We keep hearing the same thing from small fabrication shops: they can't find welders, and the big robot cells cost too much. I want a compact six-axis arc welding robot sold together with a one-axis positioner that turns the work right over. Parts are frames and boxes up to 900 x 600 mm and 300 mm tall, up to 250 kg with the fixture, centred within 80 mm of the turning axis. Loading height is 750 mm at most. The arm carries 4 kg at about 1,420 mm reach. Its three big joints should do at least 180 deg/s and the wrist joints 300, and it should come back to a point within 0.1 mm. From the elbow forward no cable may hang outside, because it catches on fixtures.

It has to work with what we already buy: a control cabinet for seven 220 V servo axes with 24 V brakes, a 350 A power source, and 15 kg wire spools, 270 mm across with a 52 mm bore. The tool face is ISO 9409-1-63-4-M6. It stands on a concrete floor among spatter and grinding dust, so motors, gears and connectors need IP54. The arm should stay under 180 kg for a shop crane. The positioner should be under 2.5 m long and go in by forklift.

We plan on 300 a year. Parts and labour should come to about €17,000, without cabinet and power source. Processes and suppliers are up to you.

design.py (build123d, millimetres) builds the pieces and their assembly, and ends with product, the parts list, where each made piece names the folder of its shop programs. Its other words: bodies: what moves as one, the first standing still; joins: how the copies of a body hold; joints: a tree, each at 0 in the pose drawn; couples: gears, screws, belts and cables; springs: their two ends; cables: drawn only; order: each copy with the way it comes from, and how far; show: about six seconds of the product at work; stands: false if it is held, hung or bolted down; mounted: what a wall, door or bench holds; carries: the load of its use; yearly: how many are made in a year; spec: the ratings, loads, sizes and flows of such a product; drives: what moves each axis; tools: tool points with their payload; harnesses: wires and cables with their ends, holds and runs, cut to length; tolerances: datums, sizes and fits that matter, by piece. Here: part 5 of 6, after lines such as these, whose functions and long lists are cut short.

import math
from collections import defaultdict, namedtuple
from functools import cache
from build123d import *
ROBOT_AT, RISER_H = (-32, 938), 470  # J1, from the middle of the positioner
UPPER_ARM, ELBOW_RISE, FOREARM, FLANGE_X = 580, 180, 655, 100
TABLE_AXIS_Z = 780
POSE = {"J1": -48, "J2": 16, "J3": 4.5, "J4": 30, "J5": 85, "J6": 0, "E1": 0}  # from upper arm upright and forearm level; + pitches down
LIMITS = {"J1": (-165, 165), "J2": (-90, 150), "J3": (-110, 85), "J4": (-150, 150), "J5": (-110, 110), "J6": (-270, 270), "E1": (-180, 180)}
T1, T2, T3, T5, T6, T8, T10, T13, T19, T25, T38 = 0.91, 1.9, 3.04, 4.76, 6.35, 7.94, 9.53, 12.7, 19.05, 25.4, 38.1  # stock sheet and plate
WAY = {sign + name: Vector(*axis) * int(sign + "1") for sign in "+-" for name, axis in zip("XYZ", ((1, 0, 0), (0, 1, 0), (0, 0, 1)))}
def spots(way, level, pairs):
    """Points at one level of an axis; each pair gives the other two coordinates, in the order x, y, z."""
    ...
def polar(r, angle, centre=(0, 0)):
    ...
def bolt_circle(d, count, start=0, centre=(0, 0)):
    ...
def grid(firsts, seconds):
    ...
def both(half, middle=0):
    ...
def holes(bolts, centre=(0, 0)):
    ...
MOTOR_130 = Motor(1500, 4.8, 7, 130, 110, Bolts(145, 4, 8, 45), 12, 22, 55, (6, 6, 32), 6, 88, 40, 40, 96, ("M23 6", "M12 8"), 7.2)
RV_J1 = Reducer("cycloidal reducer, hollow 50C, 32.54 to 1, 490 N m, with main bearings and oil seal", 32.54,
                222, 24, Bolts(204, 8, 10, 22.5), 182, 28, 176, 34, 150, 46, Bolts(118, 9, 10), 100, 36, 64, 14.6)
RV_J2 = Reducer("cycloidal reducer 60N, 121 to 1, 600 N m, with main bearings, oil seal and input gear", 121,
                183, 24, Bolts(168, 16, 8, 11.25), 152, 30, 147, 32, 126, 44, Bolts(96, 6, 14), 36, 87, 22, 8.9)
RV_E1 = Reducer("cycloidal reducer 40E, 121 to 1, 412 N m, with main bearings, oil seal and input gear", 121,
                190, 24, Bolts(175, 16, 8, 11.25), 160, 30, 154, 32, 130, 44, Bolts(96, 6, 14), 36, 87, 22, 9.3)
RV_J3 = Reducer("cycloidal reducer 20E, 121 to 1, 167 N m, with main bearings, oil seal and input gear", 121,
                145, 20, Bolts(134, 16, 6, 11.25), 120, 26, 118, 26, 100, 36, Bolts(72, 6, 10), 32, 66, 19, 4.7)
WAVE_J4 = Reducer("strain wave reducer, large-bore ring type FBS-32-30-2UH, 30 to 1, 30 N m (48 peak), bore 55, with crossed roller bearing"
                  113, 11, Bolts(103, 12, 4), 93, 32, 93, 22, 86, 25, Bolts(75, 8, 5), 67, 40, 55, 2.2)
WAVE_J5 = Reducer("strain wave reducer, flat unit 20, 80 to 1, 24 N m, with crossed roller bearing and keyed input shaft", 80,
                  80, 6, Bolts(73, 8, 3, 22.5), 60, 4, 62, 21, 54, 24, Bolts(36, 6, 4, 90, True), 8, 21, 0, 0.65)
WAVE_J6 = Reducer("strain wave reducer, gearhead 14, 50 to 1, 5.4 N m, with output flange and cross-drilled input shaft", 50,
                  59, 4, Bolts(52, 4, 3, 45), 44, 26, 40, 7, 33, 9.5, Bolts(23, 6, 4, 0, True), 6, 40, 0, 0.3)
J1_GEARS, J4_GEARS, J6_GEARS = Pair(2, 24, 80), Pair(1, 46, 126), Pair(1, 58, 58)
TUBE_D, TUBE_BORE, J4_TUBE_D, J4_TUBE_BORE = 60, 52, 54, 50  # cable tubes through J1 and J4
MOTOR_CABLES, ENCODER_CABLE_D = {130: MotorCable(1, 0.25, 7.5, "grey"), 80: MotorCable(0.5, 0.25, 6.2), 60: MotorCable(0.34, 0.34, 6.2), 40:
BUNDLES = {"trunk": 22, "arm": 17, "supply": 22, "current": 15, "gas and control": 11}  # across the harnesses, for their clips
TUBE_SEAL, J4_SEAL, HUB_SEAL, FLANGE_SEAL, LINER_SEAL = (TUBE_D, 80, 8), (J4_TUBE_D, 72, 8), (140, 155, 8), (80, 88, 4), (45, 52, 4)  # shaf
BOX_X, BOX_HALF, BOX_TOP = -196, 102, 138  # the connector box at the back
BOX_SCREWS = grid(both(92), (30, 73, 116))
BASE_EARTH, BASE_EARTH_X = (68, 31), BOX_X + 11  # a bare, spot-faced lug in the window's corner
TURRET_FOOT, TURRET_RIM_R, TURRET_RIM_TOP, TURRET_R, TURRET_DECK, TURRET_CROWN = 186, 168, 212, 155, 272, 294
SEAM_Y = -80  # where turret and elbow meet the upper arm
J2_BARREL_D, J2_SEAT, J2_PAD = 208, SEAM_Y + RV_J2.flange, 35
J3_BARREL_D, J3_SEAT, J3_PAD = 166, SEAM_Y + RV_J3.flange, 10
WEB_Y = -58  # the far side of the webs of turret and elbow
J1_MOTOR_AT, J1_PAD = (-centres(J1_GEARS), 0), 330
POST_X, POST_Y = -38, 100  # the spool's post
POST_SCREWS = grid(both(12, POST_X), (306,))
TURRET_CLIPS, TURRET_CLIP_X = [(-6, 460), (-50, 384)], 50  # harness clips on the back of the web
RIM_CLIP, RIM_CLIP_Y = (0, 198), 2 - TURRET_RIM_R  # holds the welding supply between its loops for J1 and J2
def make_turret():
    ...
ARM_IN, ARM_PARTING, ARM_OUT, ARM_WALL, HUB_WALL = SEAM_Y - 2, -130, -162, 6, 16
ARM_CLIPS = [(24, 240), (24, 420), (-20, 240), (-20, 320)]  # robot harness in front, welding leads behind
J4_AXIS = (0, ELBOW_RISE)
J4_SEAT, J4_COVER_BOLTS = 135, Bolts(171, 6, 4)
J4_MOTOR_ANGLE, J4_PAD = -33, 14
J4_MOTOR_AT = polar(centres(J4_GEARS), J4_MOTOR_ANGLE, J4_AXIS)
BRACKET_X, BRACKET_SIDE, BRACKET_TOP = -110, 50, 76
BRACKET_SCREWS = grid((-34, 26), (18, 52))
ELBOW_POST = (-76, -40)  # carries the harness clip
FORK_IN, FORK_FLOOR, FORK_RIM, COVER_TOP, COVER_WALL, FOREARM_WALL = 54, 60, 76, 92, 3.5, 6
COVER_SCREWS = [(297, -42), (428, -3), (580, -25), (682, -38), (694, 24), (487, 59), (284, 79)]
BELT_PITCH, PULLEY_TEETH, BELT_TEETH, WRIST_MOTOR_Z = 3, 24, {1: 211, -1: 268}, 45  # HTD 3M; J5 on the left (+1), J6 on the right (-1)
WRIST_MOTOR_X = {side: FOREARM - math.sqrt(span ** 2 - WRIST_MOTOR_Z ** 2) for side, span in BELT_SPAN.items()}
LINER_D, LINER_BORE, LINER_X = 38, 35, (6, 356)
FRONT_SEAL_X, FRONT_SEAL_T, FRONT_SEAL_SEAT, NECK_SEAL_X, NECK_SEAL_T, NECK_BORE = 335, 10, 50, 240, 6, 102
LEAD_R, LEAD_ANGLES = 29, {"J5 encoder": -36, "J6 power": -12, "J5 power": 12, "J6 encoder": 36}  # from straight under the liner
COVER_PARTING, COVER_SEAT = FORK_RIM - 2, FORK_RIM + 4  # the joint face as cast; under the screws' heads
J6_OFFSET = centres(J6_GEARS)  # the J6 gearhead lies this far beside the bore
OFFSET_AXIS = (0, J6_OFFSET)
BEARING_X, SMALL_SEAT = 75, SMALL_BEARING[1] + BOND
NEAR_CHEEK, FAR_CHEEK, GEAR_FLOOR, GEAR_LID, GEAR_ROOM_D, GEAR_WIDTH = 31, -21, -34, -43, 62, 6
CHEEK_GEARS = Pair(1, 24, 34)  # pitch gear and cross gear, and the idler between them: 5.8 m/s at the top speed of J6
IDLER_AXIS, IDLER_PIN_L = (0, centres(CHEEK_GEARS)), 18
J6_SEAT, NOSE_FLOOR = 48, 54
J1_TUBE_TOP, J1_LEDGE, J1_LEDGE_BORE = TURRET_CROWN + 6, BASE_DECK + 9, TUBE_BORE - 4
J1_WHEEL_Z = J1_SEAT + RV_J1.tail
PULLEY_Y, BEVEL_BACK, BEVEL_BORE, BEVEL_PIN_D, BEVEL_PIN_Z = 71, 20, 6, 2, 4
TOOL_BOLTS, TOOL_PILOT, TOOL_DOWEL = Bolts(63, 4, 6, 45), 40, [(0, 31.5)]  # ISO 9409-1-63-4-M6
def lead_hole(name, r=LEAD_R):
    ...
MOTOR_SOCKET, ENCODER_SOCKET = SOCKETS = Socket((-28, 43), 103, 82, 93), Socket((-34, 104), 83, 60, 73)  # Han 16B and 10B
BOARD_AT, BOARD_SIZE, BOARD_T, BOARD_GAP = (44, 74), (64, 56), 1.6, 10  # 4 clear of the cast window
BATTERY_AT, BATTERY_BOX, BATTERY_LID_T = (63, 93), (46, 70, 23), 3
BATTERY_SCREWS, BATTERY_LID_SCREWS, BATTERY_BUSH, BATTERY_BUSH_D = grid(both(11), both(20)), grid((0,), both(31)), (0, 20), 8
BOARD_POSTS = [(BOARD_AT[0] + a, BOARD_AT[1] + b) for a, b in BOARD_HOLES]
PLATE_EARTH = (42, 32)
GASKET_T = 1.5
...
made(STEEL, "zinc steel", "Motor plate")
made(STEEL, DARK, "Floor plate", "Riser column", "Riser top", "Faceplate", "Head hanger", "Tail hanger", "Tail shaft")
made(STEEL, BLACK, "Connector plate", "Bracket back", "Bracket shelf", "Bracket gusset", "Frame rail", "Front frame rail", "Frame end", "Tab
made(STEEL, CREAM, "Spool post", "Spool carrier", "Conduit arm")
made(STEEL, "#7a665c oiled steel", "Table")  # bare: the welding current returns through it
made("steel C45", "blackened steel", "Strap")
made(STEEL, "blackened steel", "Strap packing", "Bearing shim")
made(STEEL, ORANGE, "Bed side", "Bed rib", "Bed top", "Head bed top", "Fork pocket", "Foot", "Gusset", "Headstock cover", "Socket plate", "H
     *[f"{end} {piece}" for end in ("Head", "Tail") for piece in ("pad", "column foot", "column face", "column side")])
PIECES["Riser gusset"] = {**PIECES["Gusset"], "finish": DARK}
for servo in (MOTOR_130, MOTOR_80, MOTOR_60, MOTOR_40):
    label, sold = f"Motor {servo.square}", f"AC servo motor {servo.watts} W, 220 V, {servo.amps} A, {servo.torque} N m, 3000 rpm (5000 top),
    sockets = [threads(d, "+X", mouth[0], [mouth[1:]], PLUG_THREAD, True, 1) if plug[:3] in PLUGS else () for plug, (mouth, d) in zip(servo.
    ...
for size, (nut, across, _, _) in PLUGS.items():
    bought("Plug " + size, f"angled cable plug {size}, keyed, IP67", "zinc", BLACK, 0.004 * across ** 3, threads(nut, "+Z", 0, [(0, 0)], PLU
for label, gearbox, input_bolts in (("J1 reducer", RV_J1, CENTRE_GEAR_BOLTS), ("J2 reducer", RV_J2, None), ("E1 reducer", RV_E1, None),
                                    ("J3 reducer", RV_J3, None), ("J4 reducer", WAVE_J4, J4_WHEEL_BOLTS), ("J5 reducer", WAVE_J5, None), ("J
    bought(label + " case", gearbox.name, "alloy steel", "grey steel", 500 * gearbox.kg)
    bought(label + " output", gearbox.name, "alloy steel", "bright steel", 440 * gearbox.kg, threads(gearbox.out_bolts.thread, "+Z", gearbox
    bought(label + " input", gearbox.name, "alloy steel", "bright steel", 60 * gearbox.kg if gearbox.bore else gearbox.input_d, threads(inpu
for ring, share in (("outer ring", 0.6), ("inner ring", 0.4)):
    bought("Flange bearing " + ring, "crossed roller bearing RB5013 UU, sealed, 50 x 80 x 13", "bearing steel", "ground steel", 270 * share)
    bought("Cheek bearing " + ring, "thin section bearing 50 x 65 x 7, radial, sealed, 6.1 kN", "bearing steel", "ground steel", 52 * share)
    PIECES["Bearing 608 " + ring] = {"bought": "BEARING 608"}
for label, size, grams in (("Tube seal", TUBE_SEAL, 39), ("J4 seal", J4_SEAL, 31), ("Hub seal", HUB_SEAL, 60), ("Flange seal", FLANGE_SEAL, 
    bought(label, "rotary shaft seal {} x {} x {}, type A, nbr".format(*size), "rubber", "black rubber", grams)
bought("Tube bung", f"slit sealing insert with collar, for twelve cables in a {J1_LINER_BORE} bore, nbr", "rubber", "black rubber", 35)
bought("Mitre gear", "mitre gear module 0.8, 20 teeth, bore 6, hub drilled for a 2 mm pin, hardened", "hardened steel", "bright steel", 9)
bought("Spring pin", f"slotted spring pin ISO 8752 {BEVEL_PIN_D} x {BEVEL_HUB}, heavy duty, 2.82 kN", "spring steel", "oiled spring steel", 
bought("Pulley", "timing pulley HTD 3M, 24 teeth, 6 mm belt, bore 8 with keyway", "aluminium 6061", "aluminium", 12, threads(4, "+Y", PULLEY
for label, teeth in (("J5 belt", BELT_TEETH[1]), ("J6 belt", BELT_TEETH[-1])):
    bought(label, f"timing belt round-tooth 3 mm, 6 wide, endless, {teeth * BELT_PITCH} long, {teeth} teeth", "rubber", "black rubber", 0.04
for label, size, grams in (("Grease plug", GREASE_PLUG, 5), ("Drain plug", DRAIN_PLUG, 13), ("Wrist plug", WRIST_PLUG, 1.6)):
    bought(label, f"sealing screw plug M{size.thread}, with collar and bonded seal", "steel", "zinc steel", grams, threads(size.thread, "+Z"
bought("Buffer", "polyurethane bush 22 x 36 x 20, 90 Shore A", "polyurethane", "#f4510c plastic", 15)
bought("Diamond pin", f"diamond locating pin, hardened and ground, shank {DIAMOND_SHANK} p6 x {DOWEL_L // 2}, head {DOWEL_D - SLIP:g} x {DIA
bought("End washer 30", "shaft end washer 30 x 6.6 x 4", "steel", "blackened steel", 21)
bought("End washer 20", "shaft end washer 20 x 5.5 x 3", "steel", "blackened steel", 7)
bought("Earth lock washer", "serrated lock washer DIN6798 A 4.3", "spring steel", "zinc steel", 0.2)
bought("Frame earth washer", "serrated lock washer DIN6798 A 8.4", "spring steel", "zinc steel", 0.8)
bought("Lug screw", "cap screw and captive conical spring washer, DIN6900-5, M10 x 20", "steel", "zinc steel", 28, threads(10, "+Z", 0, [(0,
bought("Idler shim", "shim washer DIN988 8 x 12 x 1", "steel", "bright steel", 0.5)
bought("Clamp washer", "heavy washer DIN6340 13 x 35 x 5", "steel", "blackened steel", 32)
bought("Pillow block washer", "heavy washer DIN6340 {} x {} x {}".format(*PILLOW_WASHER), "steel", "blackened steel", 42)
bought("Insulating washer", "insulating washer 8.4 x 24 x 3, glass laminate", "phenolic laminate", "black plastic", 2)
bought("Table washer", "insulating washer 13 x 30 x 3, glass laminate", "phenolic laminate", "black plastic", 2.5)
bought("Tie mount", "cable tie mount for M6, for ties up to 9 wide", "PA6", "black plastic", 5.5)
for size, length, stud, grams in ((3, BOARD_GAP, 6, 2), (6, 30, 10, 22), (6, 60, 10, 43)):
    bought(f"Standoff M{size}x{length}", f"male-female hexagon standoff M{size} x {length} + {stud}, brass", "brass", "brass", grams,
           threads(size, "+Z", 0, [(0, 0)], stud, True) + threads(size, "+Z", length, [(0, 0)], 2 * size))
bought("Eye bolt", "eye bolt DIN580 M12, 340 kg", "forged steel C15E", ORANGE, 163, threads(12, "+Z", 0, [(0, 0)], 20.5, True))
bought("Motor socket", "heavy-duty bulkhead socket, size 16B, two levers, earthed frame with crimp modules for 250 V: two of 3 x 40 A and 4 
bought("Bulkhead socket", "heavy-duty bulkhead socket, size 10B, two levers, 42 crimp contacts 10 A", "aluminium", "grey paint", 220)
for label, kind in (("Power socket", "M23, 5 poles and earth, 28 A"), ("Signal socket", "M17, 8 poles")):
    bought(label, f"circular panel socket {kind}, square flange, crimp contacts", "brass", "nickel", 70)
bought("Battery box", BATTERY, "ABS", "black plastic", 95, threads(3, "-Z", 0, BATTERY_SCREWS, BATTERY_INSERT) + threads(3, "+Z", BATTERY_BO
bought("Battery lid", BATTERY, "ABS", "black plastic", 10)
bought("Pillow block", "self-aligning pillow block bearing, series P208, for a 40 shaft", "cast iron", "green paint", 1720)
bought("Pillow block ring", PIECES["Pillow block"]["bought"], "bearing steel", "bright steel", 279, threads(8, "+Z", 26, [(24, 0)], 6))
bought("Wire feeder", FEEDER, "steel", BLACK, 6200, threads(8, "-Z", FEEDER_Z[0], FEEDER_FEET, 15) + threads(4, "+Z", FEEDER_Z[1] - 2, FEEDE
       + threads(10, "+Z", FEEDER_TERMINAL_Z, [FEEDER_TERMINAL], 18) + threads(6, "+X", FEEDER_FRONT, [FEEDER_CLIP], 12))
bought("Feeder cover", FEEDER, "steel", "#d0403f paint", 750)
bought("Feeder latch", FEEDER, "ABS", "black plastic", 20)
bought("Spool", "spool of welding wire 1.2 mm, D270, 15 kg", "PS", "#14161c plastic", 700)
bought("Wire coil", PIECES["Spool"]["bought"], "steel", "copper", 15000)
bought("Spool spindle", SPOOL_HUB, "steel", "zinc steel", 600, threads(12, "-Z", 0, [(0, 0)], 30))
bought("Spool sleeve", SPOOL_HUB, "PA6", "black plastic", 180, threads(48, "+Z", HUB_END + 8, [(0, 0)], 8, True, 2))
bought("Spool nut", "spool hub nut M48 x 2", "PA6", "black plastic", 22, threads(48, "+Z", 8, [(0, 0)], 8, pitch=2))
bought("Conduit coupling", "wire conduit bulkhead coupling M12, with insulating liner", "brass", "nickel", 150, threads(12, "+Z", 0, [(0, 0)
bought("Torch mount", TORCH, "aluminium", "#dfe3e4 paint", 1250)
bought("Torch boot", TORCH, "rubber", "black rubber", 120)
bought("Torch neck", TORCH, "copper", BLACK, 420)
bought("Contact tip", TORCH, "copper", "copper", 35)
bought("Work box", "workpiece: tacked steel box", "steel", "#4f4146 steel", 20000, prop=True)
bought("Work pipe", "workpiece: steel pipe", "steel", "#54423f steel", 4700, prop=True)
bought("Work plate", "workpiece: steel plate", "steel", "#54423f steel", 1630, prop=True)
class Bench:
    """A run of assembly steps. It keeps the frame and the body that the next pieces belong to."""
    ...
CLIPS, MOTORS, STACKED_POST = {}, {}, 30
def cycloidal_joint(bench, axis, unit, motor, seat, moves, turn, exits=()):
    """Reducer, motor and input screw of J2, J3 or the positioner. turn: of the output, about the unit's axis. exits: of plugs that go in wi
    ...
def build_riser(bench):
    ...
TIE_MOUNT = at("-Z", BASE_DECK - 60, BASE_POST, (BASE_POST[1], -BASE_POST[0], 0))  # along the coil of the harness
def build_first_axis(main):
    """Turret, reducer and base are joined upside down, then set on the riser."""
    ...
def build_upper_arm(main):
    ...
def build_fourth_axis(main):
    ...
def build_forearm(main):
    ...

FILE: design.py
def clip_harness(main):
    """Bung and clips are closed round the laid harness."""
    main.on("turret", F1)
    main.put("Tube bung", way="+Z", travel=30, body="J1 liner", aside="-Y", press="J1 liner-1")
    main.clip("turret", BUNDLES["trunk"], "-X", TURRET_CLIP_X, TURRET_CLIPS[0], "-Y", 30)
    main.clip("shoulder", BUNDLES["arm"], "-X", TURRET_CLIP_X, TURRET_CLIPS[1], "+Y", 60)
    main.on("upper arm", F2)
    main.clip("arm low", BUNDLES["arm"], "-Y", ARM_OUT, ARM_CLIPS[0], "-X")
    main.clip("arm high", BUNDLES["arm"], "-Y", ARM_OUT, ARM_CLIPS[1], "-X", under=STACKED_POST)
    main.on("elbow", F3)
    main.clip("elbow", BUNDLES["arm"], "+Z", BRACKET_TOP - 3, ELBOW_POST, "-X", 30)


BLACK_CLIP = {"kind": "Black P-clip", "finish": "blackened steel"}


def clip_welding_leads(main):
    """The welding supply is held on every link, so that each of its loops takes one joint."""
    main.on("elbow", F3)
    main.put("Lug screw", at("+Z", FEEDER_TERMINAL_Z + LUG_T, FEEDER_TERMINAL), "+Z")
    main.clip("feeder", BUNDLES["current"], "+X", FEEDER_FRONT, FEEDER_CLIP, "-Z", 30, **BLACK_CLIP)
    main.on("upper arm", F2)
    main.clip("current high", BUNDLES["current"], "-Y", ARM_OUT - CLIP_TAB - STACKED_POST, ARM_CLIPS[1], "-X", **BLACK_CLIP)
    main.clip("supply high", BUNDLES["gas and control"], "-Y", ARM_OUT, ARM_CLIPS[3], (1, 0, 2))
    main.clip("supply low", BUNDLES["supply"], "-Y", ARM_OUT, ARM_CLIPS[2], "-X")
    main.on("turret", F1)
    main.clip("rim", BUNDLES["supply"], "-Y", RIM_CLIP_Y, RIM_CLIP, "-Z", 30)
    main.on("base", F0)
    main.clip("riser high", BUNDLES["supply"], "-Z", -FACED_25, RISER_TOP_CLIP, "+X")
    main.clip("riser low", BUNDLES["supply"], "-X", -RISER_TUBE / 2, RISER_COLUMN_CLIP, "+Y")
    main.on("table", WORLD)
    main.clip("return", BUNDLES["current"], "-Y", -FRAME_SIDE, RETURN_CLIP, (3, 0, 2), **BLACK_CLIP)


def plug_in_motors(main):
    for axis, body, frame, ways in (("J1", "turret", F1, [(0, 3, 2)] * 2), ("J2", "turret", F1, ["-X", (-1, -1, 0)]), ("J3", "elbow", F3, ["+Z"] * 2),
                                    ("J4", "elbow", F3, [(-2, -1, 0)] * 2)):
        main.on(body, WORLD)
        main.motor_plugs(axis, [heading(frame, way) for way in ways])

def build_covers(main):
    main.on("base", F0)
    panel, inside = Bench("base", F0), PANEL_INSIDE
    panel.put("Connector plate", at("+X", PANEL_FACE))
    for name, socket in (("Motor socket", MOTOR_SOCKET), ("Bulkhead socket", ENCODER_SOCKET)):
        panel.put(name, at("-X", PANEL_FACE, socket.at), "-X")
    panel.screws(4, 10, "-X", PANEL_FACE - SOCKET_FLANGE, SOCKET_SCREWS)
    panel.battery_box(PANEL_FACE, BATTERY_AT, T6, 12)
    panel.earth_screw("+X", inside, PLATE_EARTH)
    panel.put(f"Standoff M3x{BOARD_GAP}", [at("+X", inside, pair) for pair in BOARD_POSTS], "+X")
    panel.put("Encoder board", at("+X", inside + BOARD_GAP, BOARD_AT), "+X")
    panel.screws(3, 6, "+X", inside + BOARD_GAP + BOARD_T, BOARD_POSTS)
    main.earth_screw("-X", BASE_EARTH_X, BASE_EARTH)
    main.put("Connector gasket", at("+X", BOX_X - GASKET_T), "-X")
    main.fit("connector panel", panel, "-X", 60)
    main.screws(5, 16, "-X", PANEL_FACE, BOX_SCREWS)
    main.on("forearm", F4)
    for name, side, way in (("Left forearm cover", 1, "+Y"), ("Right forearm cover", -1, "-Y")):
        main.put(name, way=way)
        main.screws(4, 12, way, side * COVER_SEAT, COVER_SCREWS)
    PIECES["Screw M4x12"]["finish"] = "zinc steel"


GUIDE = Plane(origin=(GUIDE_FROM[0], POST_Y + POST_D, GUIDE_FROM[1]), x_dir=spots("Y", 0, [polar(1, 180 + GUIDE_SLOPE)])[0], z_dir=spots("Y", 0, [polar(1, 270 + GUIDE_SLOPE)])[0]).location * Pos(0, 0, -T6)
COUPLING = GUIDE * at("-Z", 0, GUIDE_HOLE)
TORCH_SEAT = at("+X", ADAPTER_END)
WIRE_TIP = TORCH_SEAT * neck_end() * Pos(0, 0, NECK_END)


def build_welding_gear(main):
    main.on("elbow", F3)
    bracket = Bench("elbow", F3)
    back = bracket.put("Bracket back", at("+X", SHELF_X))
    shelf = bracket.put("Bracket shelf", at("+Z", SHELF_Z), "-X", weld=back)
    bracket.put("Bracket gusset", [at("-Y", y) for y in (WEB_Y + T5, BRACKET_SIDE)], "-Z", 140, weld=[back, shelf])
    main.fit("feeder bracket", bracket, "-X", 60)
    main.screws(8, 20, "-X", SHELF_X, BRACKET_SCREWS)
    main.put("Feeder bush", [at("+Z", SHELF_Z, pair) for pair in FEEDER_FEET], "+Z")
    main.step([main.place(name, WORLD) for name in ("Wire feeder", "Feeder cover", "Feeder latch")], "+Z", 200)
    main.screws(4, 10, "+Z", FEEDER_Z[1], FEEDER_SCREWS)
    main.put("Insulating washer", [at("-Z", SHELF_Z, pair) for pair in FEEDER_FEET], "-Z", 160)
    main.screws(8, 35, "-Z", SHELF_Z - 3, FEEDER_FEET, clear=130)
    main.on("turret", F1)
    stand = Bench("turret", F1)
    carrier = stand.put("Spool carrier", at("-Y", CARRIER_Y), "+Y", weld=stand.put("Spool post", Pos(POST_X, POST_Y + POST_D / 2, POST_Z[0])))
    stand.put("Conduit arm", GUIDE, "+Z", weld=carrier)
    stand.put("Conduit coupling", COUPLING, tuple(heading(COUPLING, "+Z")))
    stand.standard("Nut M12", "ISO4032 M12", COUPLING * at("-Z", -T6), tuple(heading(COUPLING, "-Z")), 20)
    disc = stand.put("Guard back", at("-Y", CARRIER_Y + GUARD_T, SPOOL_AT), "+Y", 160)
    stand.standard("Washer M5", "ISO7089 M5", [at("+Y", CARRIER_Y + GUARD_T, pair) for pair in holes(GUARD_BOLTS, SPOOL_AT)], "+Y")
    stand.screws(5, 10, "+Y", CARRIER_Y + GUARD_T + 1, holes(GUARD_BOLTS, SPOOL_AT))
    stand.step([stand.place("Spool spindle", at("+Y", CARRIER_Y, SPOOL_AT)), stand.place("Spool sleeve", at("+Y", CARRIER_Y, SPOOL_AT), "spool")], "+Y", 40)
    stand.screws(12, 30, "-Y", CARRIER_Y - T8, [SPOOL_AT])
    stand.put("Guard band", at("-Y", CARRIER_Y + GUARD_T + GUARD_W, SPOOL_AT) * Rot(0, 0, GUARD_ARC[0]), "+Y", 160, glue=disc)
    main.fit("spool stand", stand, "+Y", 120)
    main.screws(8, 16, "+Y", POST_Y + POST_WALL, POST_SCREWS, clear=POST_D)
    main.on("spool", F1)
    main.step([main.place(name, at("+Y", SPOOL_Y, SPOOL_AT)) for name in ("Spool", "Wire coil")], "+Y", 140)
    main.put("Spool nut", at("+Y", SPOOL_Y + SPOOL_W, SPOOL_AT), "+Y")
    main.on("flange", F6)
    main.dowels(6, 12, "+X", FLANGE_X - 6, TOOL_DOWEL, "Tool flange-1")
    main.put("Torch adapter", at("+X", 0), "+X")
    main.standard("Washer M6", "ISO7089 M6", [at("+X", ADAPTER_SEAT, pair) for pair in holes(TOOL_BOLTS)], "+X")
    main.screws(6, 25, "+X", ADAPTER_SEAT + 1.6, holes(TOOL_BOLTS))
    main.step([*[main.place(name, TORCH_SEAT) for name in ("Torch mount", "Torch boot", "Torch neck")], main.place("Contact tip", WIRE_TIP)], "+X", 40)
    main.screws_from_the_sides(4, 16, "+X", ADAPTER_END + 6, holes(TORCH_BOLTS))


def build_bed():
    bed = Bench("base", WORLD)
    tops = {"Tail": bed.put("Bed top", at("+Z", BED_UNDER))}
    tops["Head"] = bed.put("Head bed top", at("+Z", BED_UNDER), "-X", weld=tops["Tail"])
    sides = bed.put("Bed side", [at("-Y", y) for y in (T10 - BED_SIDE, BED_SIDE)], "-Z", weld=tops.values())
    for name, places in (("Head", (-BED_HALF, HEAD.x[1])), ("Tail", (TAIL.x[0] - T10, BED_HALF - T10))):
        bed.put("Bed rib", [at("+X", x) for x in places], "-Z", 150, weld=[tops[name], *sides])
    bed.put("Fork pocket", [at("-Y", BED_SIDE, (x, POCKET_Z)) for x in both(POCKET_X)], "-Y", 2 * BED_SIDE + 10, weld=sides)
    for side, turn in zip(sides, (180, 0)):
        for x in FOOT_X:
            place = Pos(x, 0, 0) * Rot(0, 0, turn)
            foot = bed.put("Foot", place, "-Z", weld=side)
            bed.put("Gusset", [place * at("+X", a, (BED_SIDE, T19)) for a in (-FOOT_W / 2, FOOT_W / 2 - T10)], "+Z", 160, weld=[side, foot])
    for name, top in tops.items():
        bed.put(name + " pad", at("+Z", BED_TOP), "+Z", weld=top)
    return bed


def build_positioner(main):
    main.on("base", WORLD)
    main.fit("bed", build_bed(), "-Y", 300)
    for name, column in (("Head", HEAD), ("Tail", TAIL)):
        box = Bench("base", WORLD)
        foot = box.put(name + " column foot", at("-Z", COLUMN_FOOT))
        faces = box.put(name + " column face", [at("-Y", y) for y in (T10 - column.half, column.half)], "+Z", weld=foot)
        sides = box.put(name + " column side", [at("+X", x) for x in (column.x[0], column.x[1] - T10)], "+Z", 550, weld=[foot, *faces])
        box.put(name + " plate", at("+Z", column.top - FACED_19), "+Z", weld=faces + sides)
        main.fit(name.lower() + " column", box, "+Z", 60)
        main.standard("Washer M16", "ISO7089 M16", [at("+Z", COLUMN_FOOT, pair) for pair in column.bolts], "+Z")
        main.bolts(16, 35, "+Z", COLUMN_FOOT + 3, column.bolts)
    PIECES["Washer M16"]["finish"] = ORANGE
    main.put("Rating plate", at("-Y", -HEAD.half), "-Y", glue="Head column face-1")
    headstock = main.put("Headstock", way="+Z")
    main.dowels(E1_ZERO_D, 40, "+X", E1_ZERO_X - 13, E1_ZERO_PIN, headstock)
    main.put("Frame earth washer", at("+Y", HEAD_EARTH_Y, HEAD_EARTH[0]), "+Y")
    main.screws(8, 12, "+Y", HEAD_EARTH_Y + 0.8, HEAD_EARTH)
    for side in ("-Y", "+Y"):
        main.bolts(12, 35, "+Z", HEAD.top + HEAD_SOLE, [(x, y) for x, y in HEAD_BOLTS if y * WAY[side].Y > 0], aside=side)
    main.put("Eye bolt", [at("+Z", HEAD_TOP - 3, pair, toward) for pair, toward in zip(EYE_BOLTS, ((1, 2, 0), (-1, 3, 0)))], "+Z")
    cycloidal_joint(main, "E1", RV_E1, MOTOR_130, at("+X", E1_SEAT, E1_AXIS, "-Z"), "table", 90, exits=[(1, -2, 0), (0, 1, 0)])
    main.plugs("-X", E1_PAD, E1_GREASE)
    main.put("Headstock cover", at("+X", HEAD_BACK - T13), "-X")
    main.screws(8, 25, "-X", HEAD_BACK - T13, HEAD_COVER_SCREWS)
    panel = Bench("base", WORLD)
    panel.put("Socket plate", at("+X", SOCKET_PLATE_X))
    for name, socket in E1_SOCKETS.items():
        panel.put(name, at("-X", SOCKET_PLATE_X, socket.at), "-X")
        panel.screws(3, 6, "-X", SOCKET_PLATE_X - PANEL_SOCKET_FLANGE, holes(PANEL_SOCKET_SCREWS, socket.at), clear=24)
    panel.battery_box(SOCKET_PLATE_X, E1_BATTERY_AT, T3, 8)
    main.fit("socket panel", panel, "-X", 60)
    main.screws(5, 12, "-X", SOCKET_PLATE_X, SOCKET_PLATE_SCREWS)
    main.put("Bearing shim", Pos(PILLOW_X, 0, TAIL.top), "+Z")
    main.on("table", WORLD)
    disc = Bench("table", WORLD)
    faceplate = disc.put("Faceplate", at("+X", E1_OUT + FACEPLATE_WALL - FACEPLATE_T, E1_AXIS))
    disc.diamond_pin(RV_E1, "-X", E1_OUT, faceplate, E1_AXIS)
    main.fit("faceplate with pin", disc, "+X", 60)
    main.screws(14, 35, "+X", E1_OUT + FACEPLATE_WALL - FACEPLATE_SINK, holes(RV_E1.out_bolts, E1_AXIS), clear=20)
    main.plugs("+X", E1_OUT + FACEPLATE_WALL, shifted(E1_DRAIN, E1_AXIS))
    for d, pairs in HANGER_DOWELS.items():
        main.dowels(d, 2 * HANGER_PIN_OUT, "+Z", -HANGER_PIN_OUT, pairs, faceplate, within=at("+X", E1_OUT + FACEPLATE_WALL, E1_AXIS))
    cradle, level = Bench("table", WORLD), FRAME_TOP - FRAME_TUBE[1] / 2
    rail_ys = both(FRAME_SIDE - FRAME_TUBE[0] / 2)
    rails = [cradle.place(name, at("+X", -FRAME_HALF, (y, level))) for name, y in zip(("Front frame rail", "Frame rail"), rail_ys)]
    cradle.step(rails, None, 0)
    ends = cradle.put("Frame end", [at("-Y", FRAME_END[3] / 2, (x, level)) for x in both(FRAME_HALF - FRAME_TUBE[0] / 2)], "+Z", 80, weld=rails)
    for pair in TABLE_SCREWS:
        cradle.put("Table lug", at("+Z", FRAME_TOP - T25, pair), "+Z", weld=rails[pair[1] > 0])
    cradle.put("Head hanger", at("+X", -FRAME_HALF - T25, E1_AXIS), "-X", weld=ends[0])
    cradle.put("Tail hanger", at("+X", FRAME_HALF, E1_AXIS), "+X", weld=ends[1])  # both hangers are then faced and bored in line
    cradle.put("Tail shaft", at("+X", FRAME_HALF + FACED_25, E1_AXIS), "+X")
    cradle.screws(10, 90, "+X", FRAME_HALF + FACED_25 + TAIL_SEAT, holes(TAIL_BOLTS, E1_AXIS))
    ring = Pos(PILLOW_X, 0, TABLE_AXIS_Z)
    cradle.step([cradle.place("Pillow block", Pos(PILLOW_X, 0, TAIL.top + T2), "base"), cradle.place("Pillow block ring", ring)], "+X", 80)
    cradle.set_screw(8, 8, ring * at("+X", 0, toward="+Z"), 24, TAIL_SHAFT.outer[-2])
    main.fit("cradle", cradle, "+X", HANGER_PIN_OUT + 2, aside="-Y", far=700)
    main.screws(12, 30, "+X", HANGER_SEAT - FRAME_HALF - T25, holes(HANGER_BOLTS, E1_AXIS), clear=20, aside="+Z")
    main.on("base", WORLD)
    level, slots = TAIL.top + T2 + PILLOW_FOOT, grid((PILLOW_X,), both(PILLOW_BOLTS / 2))
    main.put("Pillow block washer", [at("+Z", level, pair) for pair in slots], "+Z", 2, aside="+X")
    main.bolts(14, 45, "+Z", level + PILLOW_WASHER[2], slots, "zinc steel")
    hood, turns = Bench("base", WORLD), [Pos(sum(TAIL.x) / 2, 0, 0) * Rot(0, 0, turn) for turn in (0, 180)]
    front = hood.put("Hood front", at("+X", TAIL.x[0]))
    flanges = hood.put("Hood flange", [turn * at("+Z", TAIL.top) for turn in turns], "-Z", weld=front)
    ends = [front, hood.put("Hood back", at("+X", TAIL.x[1] - T5), "+Z", weld=flanges)]
    lean = math.degrees(math.acos((TAIL.half - HOOD_HALF) / HOOD_SLANT))
    hood.put("Hood slope", [turn * Pos(0, -TAIL.half, HOOD_FOOT) * Rot(lean, 0, 0) for turn in turns], "+Z", 200, weld=ends)
    hood.put("Hood top", at("+Z", HOOD_TOP - T5), "+Z", weld=ends)
    main.fit("hood", hood, "+Z", 220)
    main.bolts(8, 35, "+Z", HOOD_FOOT, HOOD_SCREWS)
    main.on("table", WORLD)
    for rail, y in zip(rails, rail_ys):
        main.put("Table strip", at("+X", TABLE_X - TABLE_SIZE[0] / 2, (y, FRAME_TOP + INSULATION / 2)), "+Z", glue=rail)
    main.put("Table washer", [at("+Z", FRAME_TOP, pair) for pair in TABLE_SCREWS], "+Z")
    table = main.put("Table", at("+Z", TABLE_UNDER), "+Z")
    main.put("Table bush", [at("+Z", TABLE_TOP, pair) for pair in TABLE_SCREWS], "+Z")
    main.standard("Washer M12", "ISO7089 M12", [at("+Z", TABLE_TOP + INSULATION, pair) for pair in TABLE_SCREWS], "+Z")
    main.screws(12, 45, "+Z", TABLE_TOP + INSULATION + 2.5, TABLE_SCREWS)
    main.put("Work plate", at("+Z", TABLE_TOP), "+Z", rests=table)  # lies free, like the pipe
    main.put("Work box", at("+Z", TABLE_TOP), "+Z", rests=table)  # and is clamped by the straps
    main.put("Work pipe", at("+Z", TABLE_TOP, PIPE_AT), "+Z", rests=table)  # stands free: it is taken off before the table tilts more than 5 degrees
    straps = [Pos(*edge, TABLE_TOP) * Rot(0, 0, turn) * Pos(-STRAP_BITE, 0, 0) for edge, turn, _ in STRAPS]
    main.put("Strap packing", straps, "+Z", rests=table)  # and is clamped by its strap
    main.put("Strap", [strap * Pos(0, 0, T10) for strap in straps], "+Z")
    main.put("Lug screw", at("+Z", TABLE_TOP + LUG_T, RETURN_SCREW), "+Z")
    main.put("Angle stop", Plane(origin=(*ANGLE_AT, TABLE_TOP + ANGLE_T), x_dir=(0, 1, 0), z_dir=(-1, 0, 0)).location, "+Z", 160)
    main.put("Clamp washer", at("+Z", TABLE_TOP + ANGLE_T, ANGLE_SCREW), "+Z")
    main.screws(12, 40, "+Z", TABLE_TOP + ANGLE_T + 5, [ANGLE_SCREW])
    for pairs, top in (([bolt for _, _, bolt in STRAPS], TABLE_TOP + T10 + T19), ([ANGLE_BOLT], TABLE_TOP + ANGLE_T)):
        main.put("Clamp washer", [at("+Z", top, pair) for pair in pairs], "+Z")
        main.screws(12, 70, "+Z", top + 5, pairs)
        main.put("Clamp washer", [at("-Z", TABLE_UNDER, pair) for pair in pairs], "-Z", 80)
        main.standard("Nut M12", "ISO4032 M12", [at("-Z", TABLE_UNDER - 5, pair) for pair in pairs], "-Z", 80)


LINE = Bench("base", F0)
for stage in (build_riser, build_first_axis, build_upper_arm, build_fourth_axis, clip_harness, build_forearm, plug_in_motors, build_covers, build_welding_gear, build_positioner, clip_welding_leads):
    stage(LINE)


# ---------------------------------------------------------------- joints and drives
def hinge(name, on, moves, frame, way, *origin, **more):
    travel = {"range": [limit - POSE[name] for limit in LIMITS[name]]} if name in LIMITS else {}
    return {"name": name, "type": "hinge", "on": on, "moves": moves or name, "at": point(frame, *origin), "axis": heading(frame, way), **travel, **more}


def couple(follows, drive, ratio, follower, driver, **more):
    return {"follows": follows, "drive": drive, **({"ratio": ratio} if ratio else {}), "between": [follower, driver], **more}


def drive(axis, rated, peak, speed, **more):
    return {"joint": axis, "by": [MOTORS[axis]["stator"], MOTORS[axis]["rotor"]], "rated": rated, "peak": peak, "speed": speed, "brake": True, **more}


JOINTS = [
    hinge("J1", "base", "turret", F1, "+Z", 0, 0, TURRET_FOOT),
    hinge("J2", "turret", "upper arm", F2, "+Y", 0, SEAM_Y, 0),
    hinge("J3", "upper arm", "elbow", F3, "+Y", 0, SEAM_Y, 0),
    hinge("J4", "elbow", "forearm", F4, "+X", J4_SEAT, 0, 0),
    hinge("J5", "forearm", "wrist", F5, "+Y", 0, 0, 0),
    hinge("J6", "wrist", "flange", F6, "+X", BEARING_X, 0, 0),
    hinge("E1", "base", "table", WORLD, "+X", E1_SEAT, *E1_AXIS, after={"J2": -25}),  # the robot lifts its torch clear before the table turns over
    hinge("J1 centre gear", "turret", None, F1, "+Z", 0, 0, J1_WHEEL_Z),
    hinge("J1 liner", "base", None, F1, "+Z", 0, 0, J1_LEDGE + 30, range=[limit - POSE["J1"] for limit in LIMITS["J1"]], holds_by="load", lifts_off=True),  # the harness turns it, and ends its travel
    hinge("J1 rotor", "turret", None, F1, "+Z", *J1_MOTOR_AT, J1_PAD),
    hinge("J2 rotor", "turret", None, F2, "+Y", 0, J2_PAD, 0),
    hinge("J3 rotor", "elbow", None, F3, "+Y", 0, J3_PAD, 0),
    hinge("J4 wheel", "elbow", None, F4, "+X", J4_SEAT, 0, 0),
    hinge("J4 rotor", "elbow", None, F3, "+X", J4_PAD, *J4_MOTOR_AT),
    hinge("J5 input", "forearm", None, F5, "+Y", 0, FORK_FLOOR, 0),
    hinge("J5 rotor", "forearm", None, F4, "+Y", WRIST_MOTOR_X[1], FORK_FLOOR, WRIST_MOTOR_Z),
    hinge("J6 pinion", "wrist", None, F5, "+X", J6_SEAT, *OFFSET_AXIS),
    hinge("J6 input", "wrist", None, F5, "+X", BEVEL_BACK, *OFFSET_AXIS),
    hinge("J6 cross shaft", "wrist", None, F5, "+Y", 0, GEAR_FLOOR, J6_OFFSET),
    hinge("J6 idler", "wrist", None, F5, "+Y", IDLER_AXIS[0], GEAR_FLOOR, IDLER_AXIS[1]),
    hinge("J6 pitch shaft", "wrist", None, F5, "+Y", 0, -FORK_FLOOR, 0),  # its bearings are in the forearm; it lies on J5, and is counted from the wrist that its gear meshes in
    hinge("J6 rotor", "forearm", None, F4, "+Y", WRIST_MOTOR_X[-1], -FORK_FLOOR, WRIST_MOTOR_Z),
    hinge("E1 rotor", "base", None, WORLD, "+X", E1_PAD, *E1_AXIS),
    hinge("spool", "turret", None, F1, "+Y", SPOOL_AT[0], SPOOL_Y, SPOOL_AT[1], holds_by=["Spool sleeve-1", "Spool spindle-1"]),
]

COUPLES = [
    couple("J1 centre gear", "J1", -RV_J1.ratio, "J1 reducer input-1", "J1 reducer output-1", unit=True),
    couple("J1 rotor", "J1 centre gear", -J1_GEARS.wheel / J1_GEARS.pinion, "J1 pinion-1", "J1 centre gear-1"),
    couple("J2 rotor", "J2", RV_J2.ratio, "J2 reducer input-1", "J2 reducer output-1", unit=True),
    couple("J3 rotor", "J3", -RV_J3.ratio, "J3 reducer input-1", "J3 reducer output-1", unit=True),
    couple("J4 wheel", "J4", -WAVE_J4.ratio, "J4 reducer input-1", "J4 reducer output-1", unit=True),
    couple("J4 rotor", "J4 wheel", -J4_GEARS.wheel / J4_GEARS.pinion, "J4 pinion-1", "J4 wheel-1"),
    couple("J5 input", "J5", -WAVE_J5.ratio, "J5 reducer input-1", "J5 reducer output-1", unit=True),
    couple("J5 rotor", "J5 input", None, "Pulley-1", "Pulley-2", belt="J5 belt-1"),
    couple("J6 pinion", "J6", -1, "J6 pinion-1", "Ring gear-1"),
    couple("J6 input", "J6 pinion", -WAVE_J6.ratio, "J6 reducer input-1", "J6 reducer output-1", unit=True),
    couple("J6 cross shaft", "J6 input", 1, "Mitre gear-1", "Mitre gear-2"),
    couple("J6 idler", "J6 cross shaft", -CHEEK_GEARS.pinion / CHEEK_GEARS.wheel, "Idler-1", "Cross gear-1"),
    couple("J6 pitch shaft", "J6 idler", -CHEEK_GEARS.wheel / CHEEK_GEARS.pinion, "Pitch gear-1", "Idler-1"),
    couple("J6 rotor", "J6 pitch shaft", None, "Pulley-3", "Pulley-4", belt="J6 belt-1"),  # it also turns one to one with J5, which the controller adds
    couple("E1 rotor", "E1", RV_E1.ratio, "E1 reducer input-1", "E1 reducer output-1", unit=True),
]
# Rated: the lesser of the reducer's rating and motor x ratio x efficiency (0.8 cycloidal, 0.65 strain wave).
# Peak: the lesser of the reducer's starting torque and three times the motor's. At these speeds no motor passes 5,000 rpm.
DRIVES = [drive("J1", 416, 1225, 200), drive("J2", 464, 1390, 200), drive("J3", 167, 412, 200), drive("J4", 30, 48, 360), drive("J5", 16.6, 49, 375),
          drive("J6", 5.4, 18, 550, **{"with": "J5"}), drive("E1", 412, 1030, 70)]

# ---------------------------------------------------------------- wiring
# Supply rails. All come from the controller cabinet, by the two sockets of the base and the two of the headstock:
#   3 x 220 V from seven servo drives: J1, J2 and E1 7 A (21 A peak), J3 4 A (12), J4 1.6 A (4.8), J5 and J6 1 A (3); cores U, V, W, PE.
#   24 V from the brake board: 0.8 A for J1, J2 and E1, 0.5 A for J3, 0.3 A for J4 to J6; cores B+, B-. Without it the brakes hold.
#     One jacketed cable takes both to each motor. The gland of its round plug grips and seals the jacket; the screen ends on the plug's shell and the socket's frame.
#   5 V, 0.8 A from the drives' encoder inputs, over the encoder board; one screened cable of three pairs (5 V, data, battery) to each encoder.
#     Each screen's drain wire has a pin; the board earths them by its four posts and passes them on to the cabinet's cable.
#   3.6 V keeps the turns counted: from the battery boxes outside the base's connector plate and the headstock's socket plate. An encoder takes 0.1 mA at rest
#     and 1 mA if it is turned unpowered: 8 Ah last the arm 13,000 h switched off, at 3.1 V or more. A box's two cells are changed one after the other.
# Protective earth: from the motor socket's frame to the base casting and to the connector plate; the positioner has its own earth screw.
# The stop buttons are on cabinet and pendant: their safety relay cuts the drives and the brake rail.
# From the welding power source: 350 A at most (the 70 mm2 cables take about 360 A without end), gas, and 24 V 4 A for feed motor, gas valve and collision switch, by the welding supply.
# Feeder, wire and torch are live, and are kept off the arm by the feeder's bushes, the spool's sleeve, the coupling's liner and the torch adapter.
# The current returns from the table by its own cable alone: strips, washers and bushes insulate the table from its frame.
BRAKE_AMPS = {130: 0.8, 80: 0.5, 60: 0.3, 40: 0.3}
ARM_AXES = [axis for axis in POSE if axis != "E1"]


def encoder_nets(axis):
    return ["+5V", "GND", f"{axis}_DP", f"{axis}_DN", "VBAT", "GND", "SCREEN"]


LINK_NETS = ["+5V", "GND", "+5V", "GND", *[net for axis in ARM_AXES for net in encoder_nets(axis)[2:4]], "SCREEN", "SCREEN"]


def end(copy, by, frame, way, *place, **more):
    return {**({"on": copy} if copy else {}), "by": by, "at": point(frame, *place), "out": heading(frame, way), **more}


def motor_ends(axis, **more):
    """The two plugs on a motor. The shells of the angled ones go over their crimp contacts after threading."""
    unit, ends = MOTORS[axis], {}
    for name, part, plug, (mouth, _) in zip(("power", "encoder"), ("stator", "encoder"), unit["motor"].plugs, motor_sockets(unit["motor"])):
        if drawn := unit.get(name + " plug"):
            (piece, _, number), (_, _, corner, tail) = drawn.rpartition("-"), PLUGS[plug[:3]]
            place = end(unit[part], plug, PLACES[piece][int(number) - 1], "+X", tail, 0, corner, drawn=drawn, fitted_in_place=True)
        else:
            place = end(unit[part], plug, unit["place"], "+X", *mouth, row=heading(unit["place"], "+Z"))
        ends[f"{axis} {name}"] = {**place, "keyed": "labelled with the axis", **more}
    return ends


POWER_PINS = defaultdict(lambda: ("U", "V", "W", "B+", "B-", "PE"), {"M23 6": ("U", "V", "PE", "B+", "B-", "W"), "M17 7": ("U", "V", "W", "B+", "B-", None, "PE")})  # PE is on each plug's leading contact


def motor_cable(axis, socket, first=0):
    """The socket's contacts after the first ones have the order of the motor's."""
    motor = MOTORS[axis]["motor"]
    size, brake = MOTOR_CABLES[motor.square], BRAKE_AMPS[motor.square]
    pin = lambda net: POWER_PINS[motor.plugs[0]].index(net) + 1
    cores = [("U", "brown", motor.amps), ("V", "black", motor.amps), ("W", "grey", motor.amps), ("PE", "green-yellow", 0), ("B+", f"red {size.brake} mm2", brake), ("B-", f"blue {size.brake} mm2", brake)]
    return {"kind": f"{size.jacket} 4x{size.power}+2x{size.brake} screened robot cable", "d": size.d, "from": socket, "to": f"{axis} power",
            "cores": [[net if net == "PE" else f"{axis}_{net}", str(first + pin(net)), str(pin(net)), colour, amps] for net, colour, amps in cores]}


def encoder_cores(axis):
    return list(zip(encoder_nets(axis), ("red", "black", "blue", "violet", "orange", "brown", "grey"), (0.13, 0.13, 0.02, 0.02, 0.001, 0.001, 0)))


def encoder_cable(axis, socket):
    return {"kind": "3x2x0.14 screened robot cable", "d": ENCODER_CABLE_D, "from": socket, "to": f"{axis} encoder", "cores": [[net, str(pin), str(pin), colour, amps] for pin, (net, colour, amps) in enumerate(encoder_cores(axis), 1)]}


def crimp_end(copy, back, places, amps):
    """The back of a socket's insert: its crimp contacts are pushed in after threading."""
    return {**end(copy, "ferrule", back, "+Z", 0, 0, 0), "amps": amps, "fitted_in_place": True, "pins": {str(n): point(back, *pair, 0) for n, pair in enumerate(places, 1)}}


def insert_end(copy, socket, count, amps, offset=0):
    """Rows of six contacts, in a socket of the base."""
    places = [(4.7 * (n // 6 - (count - 1) // 6 / 2), 4.7 * (n % 6 - 2.5)) for n in range(count)]
    return crimp_end(copy, F0 * at("+X", PANEL_FACE + SOCKET_TAIL, socket.at) * Pos(offset, 0), places, amps)


def earth_link(name, screw, seat, terminal_z, length, via):
    """From one of the two earth terminals on the motor socket's frame to a lug, which lies on its lock washer."""
    y, z = MOTOR_SOCKET.at
    return {"name": name, "after": screw,
            "ends": {"socket": end("Motor socket-1", "ferrule", F0, "+X", PANEL_FACE + SOCKET_TAIL, y + 35, z + terminal_z),
                     "lug": end(screw, "ring M4", F0 * seat, "-X", 0, 0, 0.5, row=heading(F0 * seat, "+Z"))},
            "runs": [["socket", length, point(F0, *via), "lug"]],
            "wires": [["PE", "socket.1", "lug.1", "2.5 mm2 flex green-yellow"]]}


def battery_leads(box):
    seat = PLACES["Battery box"][box - 1]
    return end(f"Battery box-{box}", "lead", seat, "-Z", *BATTERY_BUSH, -BATTERY_BUSH_L, row=heading(seat, "+X"), pitch=2)


def sleeved(*via, cover="sleeve"):
    return {"via": list(via), "cover": cover}


def under_liner(x, angle):
    """The leads of the wrist motors lie side by side between the liner and the hollow shaft."""
    return point(F4, x, *polar((LINER_D + J4_TUBE_BORE) / 4, angle - 90))


MODULES, MODULE_W = {"A": (["J1"], 40), "B": (["J2"], 40), "C": (["J3"], 16), "D": (["J4", "J5", "J6"], 10)}, 14.7  # of the motor socket: axes, and amps of the phase contacts
WRIST_PLUGS = {"fitted_in_place": True, "after": "Zero mark-1"}
# J1 is taken by 0.8 m of loose, greased cables: in a bow round the axis, inside the base, and then up the axis. Radius, angle and height of the bow.
J1_BOW = [(114, 67, 48), (120, 10, 30), (94, -34, 34), (28, -45, 90), (0, 0, 160), (0, 0, 230), (0, 0, J1_TUBE_TOP)]
J4_LOOP = [(-70, 20, 105), (-115, 15, 115), (-120, -55, 140), (-85, -85, 160), (-45, -30, 156)]  # under the feeder's outlet
ARM_HARNESS = {
    "name": "Arm", "after": "J4 seal-1",
    "ends": {**{name: insert_end("Motor socket-1", MOTOR_SOCKET, 6 * len(axes), amps, (k - 1.5) * MODULE_W) for k, (name, (axes, amps)) in enumerate(MODULES.items())},
             **{f"{axis} board": {"board": "Encoder board-1", "ref": axis, "keyed": "labelled with the axis"} for axis in ARM_AXES},
             **{name: plug for axis in ARM_AXES for name, plug in motor_ends(axis, **(WRIST_PLUGS if axis > "J4" else {})).items()}},
    "holds": {**{name: {**CLIPS[name], "after": CLIPS[name]["by"]} for name in ("turret", "shoulder", "arm low", "arm high", "elbow")},
              "base": {"tie": "Tie mount-1", "at": point(F0 * TIE_MOUNT, 0, 0, MOUNT_H + BUNDLES["trunk"] / 2 + 0.2), "along": heading(F0 * TIE_MOUNT, "+X")},
              "liner rear": {"tie": "Cable liner-1", "at": point(F4, 10, 0, -LINER_D / 2 - 6), "along": heading(F4, "+X")},
              **{name + " seal": {"by": "Neck seal-1", "after": "@forearm with wrist", "at": point(F4, NECK_SEAL_X + NECK_SEAL_T / 2, *lead_hole(name)), "along": heading(F4, "+X")} for name in LEAD_ANGLES}},
    "runs": [*[[name, 225 - 8 * k, point(F0, -125, -55 + 10 * k, 40), point(F0, -95, 15, 50), "base"] for k, name in enumerate(MODULES)],
             *[[f"{axis} board", 185, point(F0, -135, 20, 100), point(F0, -100, 25, 80), "base"] for axis in ARM_AXES],
             ["base", 785, *[point(F0, *polar(r, angle), z) for r, angle, z in J1_BOW], "turret"],
             ["turret", 430, point(F1, -50, 20, 545), point(F1, -170, 70, 510), "J1 power"],
             ["turret", 400, point(F1, -50, 5, 555), point(F1, -160, 50, 555), "J1 encoder"],
             ["turret", 230, point(F1, 30, 30, 540), point(F1, 70, 95, 570), "J2 power"],
             ["turret", 255, point(F1, 28, 28, 520), point(F1, 95, 110, 548), "J2 encoder"],
             sleeved("turret", 230, point(F1, -7, -27, 512), "shoulder"),
             sleeved("shoulder", 660, point(F1, 0, -130, 315), point(F1, 70, -215, 360), point(F2, 10, -225, 50), "arm low"),
             sleeved("arm low", 180, "arm high"),
             sleeved("arm high", 445, point(F3, 18, -205, -15), point(F3, -35, -175, 105), "elbow"),
             ["elbow", 165, point(F3, -66, 30, 92), point(F3, -80, 68, 65), "J3 power"],
             ["elbow", 230, point(F3, -60, 30, 92), point(F3, -74, 112, 72), "J3 encoder"],
             ["elbow", 165, point(F3, -85, 30, 175), "J4 power"], ["elbow", 180, point(F3, -122, 40, 160), "J4 encoder"],
             sleeved("elbow", 450, *[point(F3, *place) for place in J4_LOOP], "liner rear"),
             *[["liner rear", 236, under_liner(45, 0.6 * angle), under_liner(200, 0.6 * angle), name + " seal"] for name, angle in LEAD_ANGLES.items()],
             *[[name + " seal", length, point(F4, 290, 0.7 * y, -28), point(F4, x, y, 8), name]
               for name, length, x, y in (("J5 power", 155, 322, 32), ("J5 encoder", 155, 318, -38), ("J6 power", 190, 350, -36), ("J6 encoder", 175, 332, 38))]],
    "cables": [*[motor_cable(axis, name, 6 * k) for name, (axes, _) in MODULES.items() for k, axis in enumerate(axes)], *[encoder_cable(axis, f"{axis} board") for axis in ARM_AXES]],
}
EARTH_LINKS = [earth_link("Plate earth", "Earth screw-1", at("+X", PANEL_INSIDE, PLATE_EARTH), -8, 115, (-165, 12, 30)),
               earth_link("Base earth", "Earth screw-2", at("-X", BASE_EARTH_X, BASE_EARTH), 8, 150, (-150, 25, 30))]
SIGNAL_LINK = {
    "name": "Signal link", "after": "Screw M3x6-1",
    "ends": {"board": {"board": "Encoder board-1", "ref": "J7"}, "socket": insert_end("Bulkhead socket-1", ENCODER_SOCKET, len(LINK_NETS), 10)},
    "runs": [sleeved("board", 105, point(F0, -150, 0, 106), "socket", cover="twisted")],
    "wires": [[net, f"board.{pin}", f"socket.{pin}", "AWG24 " + {"5V": "red", "ND": "black", "DP": "blue", "DN": "violet", "EN": "grey"}[net[-2:]], 0.4 if pin < 5 else 0.02] for pin, net in enumerate(LINK_NETS, 1)],
}
BATTERY_LINK = {
    "name": "Battery link", "after": "Screw M3x6-1",
    "ends": {"box": battery_leads(1), "board": {"board": "Encoder board-1", "ref": "J8"}},
    "runs": [sleeved("box", 60, "board", cover="twisted")],
    "wires": [["CELL", "box.1", "board.1", "AWG26 red", 0.006], ["GND", "box.2", "board.2", "AWG26 black", 0.006]],
}
E1_BACKS = {name: at("+X", SOCKET_PLATE_X + SOCKET_TAIL, socket.at) for name, socket in E1_SOCKETS.items()}
POSITIONER_HARNESSES = [
    {"name": "Positioner power", "after": "@E1 motor", "cables": [motor_cable("E1", "socket")],
     "ends": {"E1 power": motor_ends("E1")["E1 power"], "socket": crimp_end("Power socket-1", E1_BACKS["Power socket"], bolt_circle(11, 6), 28)},
     "runs": [["E1 power", 195, [-970, -60, 670], [-1010, -95, 712], "socket"]]},
    {"name": "Positioner encoder", "after": "@E1 motor", "cables": [encoder_cable("E1", "strip")],
     "ends": {"E1 encoder": motor_ends("E1")["E1 encoder"], "socket": crimp_end("Signal socket-1", E1_BACKS["Signal socket"], bolt_circle(9, 7), 3.6),
              "strip": {"by": "strip", "at": point(E1_BACKS["Signal socket"], 0, 0, 60), "along": [-1, 0, 0]}, "cell": battery_leads(2)},
     "runs": [["E1 encoder", 180, [-1000, 80, 680], "strip", 60, "socket"], ["strip", 140, [-1075, 70, 760], "cell"]],
     "wires": [[net, f"strip.{pin}", f"cell.{pin - 4}" if pin in (5, 6) else f"socket.{pin}", "AWG26 " + colour, amps] for pin, (net, colour, amps) in enumerate(encoder_cores("E1"), 1)]}]
SUPPLY_LINES = {"current": {"kind": "robot welding cable 70 mm2, extra flexible", "d": 15}, "gas": {"kind": "black PU hose 6x4", "d": 6},
                "control": {"kind": "2x0.75+6x0.25 robot cable", "d": 6.5, "amps": 4}}  # the two thick cores feed the motor
SUPPLY_TIE_Z = 50  # gas hose and control cable are tied to the bracket under their ports
WELDING_SUPPLY = {
    "name": "Welding supply",
    "ends": {"current": end("Lug screw-2", "ring M10", F3, "-Y", *FEEDER_TERMINAL, FEEDER_TERMINAL_Z, row=heading(F3, "+Z")),
             **{name: end("Wire feeder-1", by, F3, "-Z", *FEEDER_PORTS[name], FEEDER_Z[0] - 10) for name, by in zip(FEEDER_PORTS, ("fitting", "lead"))},
             "source": end(None, "open", F0, "+X", -500, -170, 12 - RISER_H)},  # it goes on over the floor to the power source
    "holds": {**{name: CLIPS[name] for name in ("feeder", "current high", "supply high", "supply low", "rim", "riser high", "riser low")},
              **{name + " tie": {"tie": "Bracket gusset-1", "at": point(F3, *port, SUPPLY_TIE_Z), "along": heading(F3, "+Z")} for name, port in FEEDER_PORTS.items()}},
    "runs": [["current", 47, "feeder", 620, point(F3, -100, -230, 185), point(F2, 20, -280, 590), "current high", 195, "supply low"],
             *[[name, 30, name + " tie", 700, point(F3, x, -60, -130), point(F2, -170, -170, 350), "supply high"] for name, (x, _) in FEEDER_PORTS.items()],
             ["supply high", 80, "supply low"],
             sleeved("supply low", 960, point(F1, 260, -245, 400), point(F1, 270, -270, 240), point(F1, 170, -240, 190), "rim"),
             sleeved("rim", 1450, point(F1, -220, -280, 130), point(F0, -330, -300, -180), point(F0, -175, -380, -130), "riser high"),
             sleeved("riser high", 235, "riser low", 560, point(F0, -230, -110, -425), "source")],
    "cables": [{**line, "from": name, "to": "source"} for name, line in SUPPLY_LINES.items()],
}
TORCH_CABLE = {
    "name": "Torch cable",
    "ends": {"feeder": end("Wire feeder-1", "fitting", F3, "+X", FEEDER_NOSE, *J4_AXIS), "torch": end("Torch mount-1", "lead", F6, "-X", ADAPTER_END + TORCH_STUB, 0, 0)},
    "runs": [["feeder", 875, point(F4, 350, 0, 0), point(F4, 590, 0, 30), point(F5, 50, 0, 0), "torch"]],
    "cables": [{"kind": "black torch hose for wire, gas, current and switch leads, with swivel couplings", "d": 20, "from": "feeder", "to": "torch"}],
}
RETURN_WAY = (2, 0, -3)
RETURN_TAIL = list(Vector(CLIPS["return"]["at"]) + Vector(RETURN_WAY) * 10)  # from here on the cable hangs free
WELDING_RETURN = {
    "name": "Welding return",
    "ends": {"table": end("Lug screw-1", "ring M10", WORLD, (3, -1, 0), *RETURN_SCREW, TABLE_TOP, row=[0, 0, 1]),
             "source": end(None, "open", WORLD, tuple(-Vector(RETURN_WAY)), *RETURN_TAIL, body="table")},  # the same cable goes on under CABLES
    "holds": {"rail": CLIPS["return"]},
    "runs": [["table", 132, "rail", 36, "source"]],
    "cables": [{**SUPPLY_LINES["current"], "from": "table", "to": "source"}],
}
HARNESSES = [ARM_HARNESS, *EARTH_LINKS, SIGNAL_LINK, BATTERY_LINK, *POSITIONER_HARNESSES, WELDING_SUPPLY, TORCH_CABLE, WELDING_RETURN]
# The conduit that guides the welding wire from the spool to the feeder, and the power source's return cable, whose slack lies loose on the floor.
# The conduit is 2 m long, in bends of 120 radius or more: its ends are 1.6 m apart with the arm right forward.
CONDUIT_LOOP = [((-545, 150, 865), (-9, -4, -2)), ((-700, -5, 760), (-3, -8, -5)), ((-695, -235, 705), (3, -9, 1)), ((-585, -410, 815), (5, -4, 8)),
                ((-470, -400, 1030), (5, 3, 8)), ((-335, -275, 1190), (6, 6, 5)), ((-185, -100, 1285), (7, 7, 3))]
CABLES = [{"d": 11, "finish": "black rubber", "through": [
    ["turret", point(F1 * COUPLING, 0, 0, COUPLING_L), heading(F1 * COUPLING, "+Z")],
    *[["turret" if place[2] < 1000 else "elbow", point(F1, *place), heading(F1, way)] for place, way in CONDUIT_LOOP],
    ["elbow", point(F3, *FEEDER_INLET), heading(F3, "+X")]]},
    {"d": 15, "finish": "black rubber", "through": [
        ["table", RETURN_TAIL, RETURN_WAY], ["base", [598, -400, 230], [1, 0, -3]], ["base", [860, -405, 9], [1, 0, 0]],
        ["base", [1060, -400, 8], [5, 1, 0]], ["base", [1283, -178, 8], [1, 3, 0]], ["base", [1312, 77, 8], [0, 1, 0]], ["base", [1258, 398, 8], [-1, 3, 0]]]}]

# ---------------------------------------------------------------- the welding program: taught points, J1 to J6 and E1
# They hold J5 at 63 to 91 degrees, where the torch cable bends tighter than 100 mm: they must be taught anew once neck or cable way is reworked.
BOX_SEAM = [(-25.3, 18.6, 17, 18.2, 63.5, -125, 0), (-23.6, 24.8, 8.7, 18.2, 65, -123, 0), (-22.1, 31.3, -0.5, 18.1, 67.2, -120, 0)]
OVER_BOX, OVER_PIPE = (-23.1, 34.7, -28.5, 16.5, 91, -114, 0), (10.2, 38.2, -39.6, -0.9, 86.5, -110, -5)
PIPE_SEAM = [(10.1, 37, -33.8, -0.9, 81.9, -110, -5), (10.2, 34.2, -29.5, -0.9, 80.4, -65, -5), (10.9, 32.4, -26.8, -1, 79.4, -19, -5),
             (11.9, 32.6, -27, -1, 79.5, 27, -5), (12.5, 34.6, -30.1, -1.1, 80.6, 73, -5), (12.4, 37.4, -34.4, -1.1, 82.2, 118, -5),
             (11.7, 39.4, -37.6, -1, 83.3, 162, -5), (10.8, 39.2, -37.3, -0.9, 83.2, 206, -5), (10.1, 37, -33.8, -0.9, 81.9, 250, -5)]  # round the pipe's lid


def go_to(angles, seconds, **more):
    return {"move": {axis: round(angle - POSE[axis], 1) for axis, angle in zip(POSE, angles)}, "seconds": seconds, **more}


SHOW = [go_to(BOX_SEAM[0], 0.8), *[go_to(angles, 0.45, steady=True) for angles in BOX_SEAM[1:]], go_to(OVER_BOX, 0.4),
        go_to(OVER_PIPE, 0.5), go_to(PIPE_SEAM[0], 0.3), *[go_to(angles, 0.25, steady=True) for angles in PIPE_SEAM[1:]],
        go_to(OVER_PIPE[:5], 0.3), go_to(POSE.values(), 1)]


def copies(name, shape):
    return [place * shape for place in PLACES[name]]


if __name__ == "__main__":
    assembly = Compound(children=[
        *copies("Floor plate", make_floor_plate()),  # Floor plate
        *copies("Riser column", make_riser_column()),  # Riser column
        *copies("Riser gusset", make_gusset()),  # Riser gusset
        *copies("Riser top", make_riser_top()),  # Riser top
        *copies("Dowel 10x20", make_dowel(10, 20)),  # Dowel 10x20
        *copies("Turret", make_turret()),  # Turret
        *copies("Tube seal", make_shaft_seal(*TUBE_SEAL)),  # Tube seal
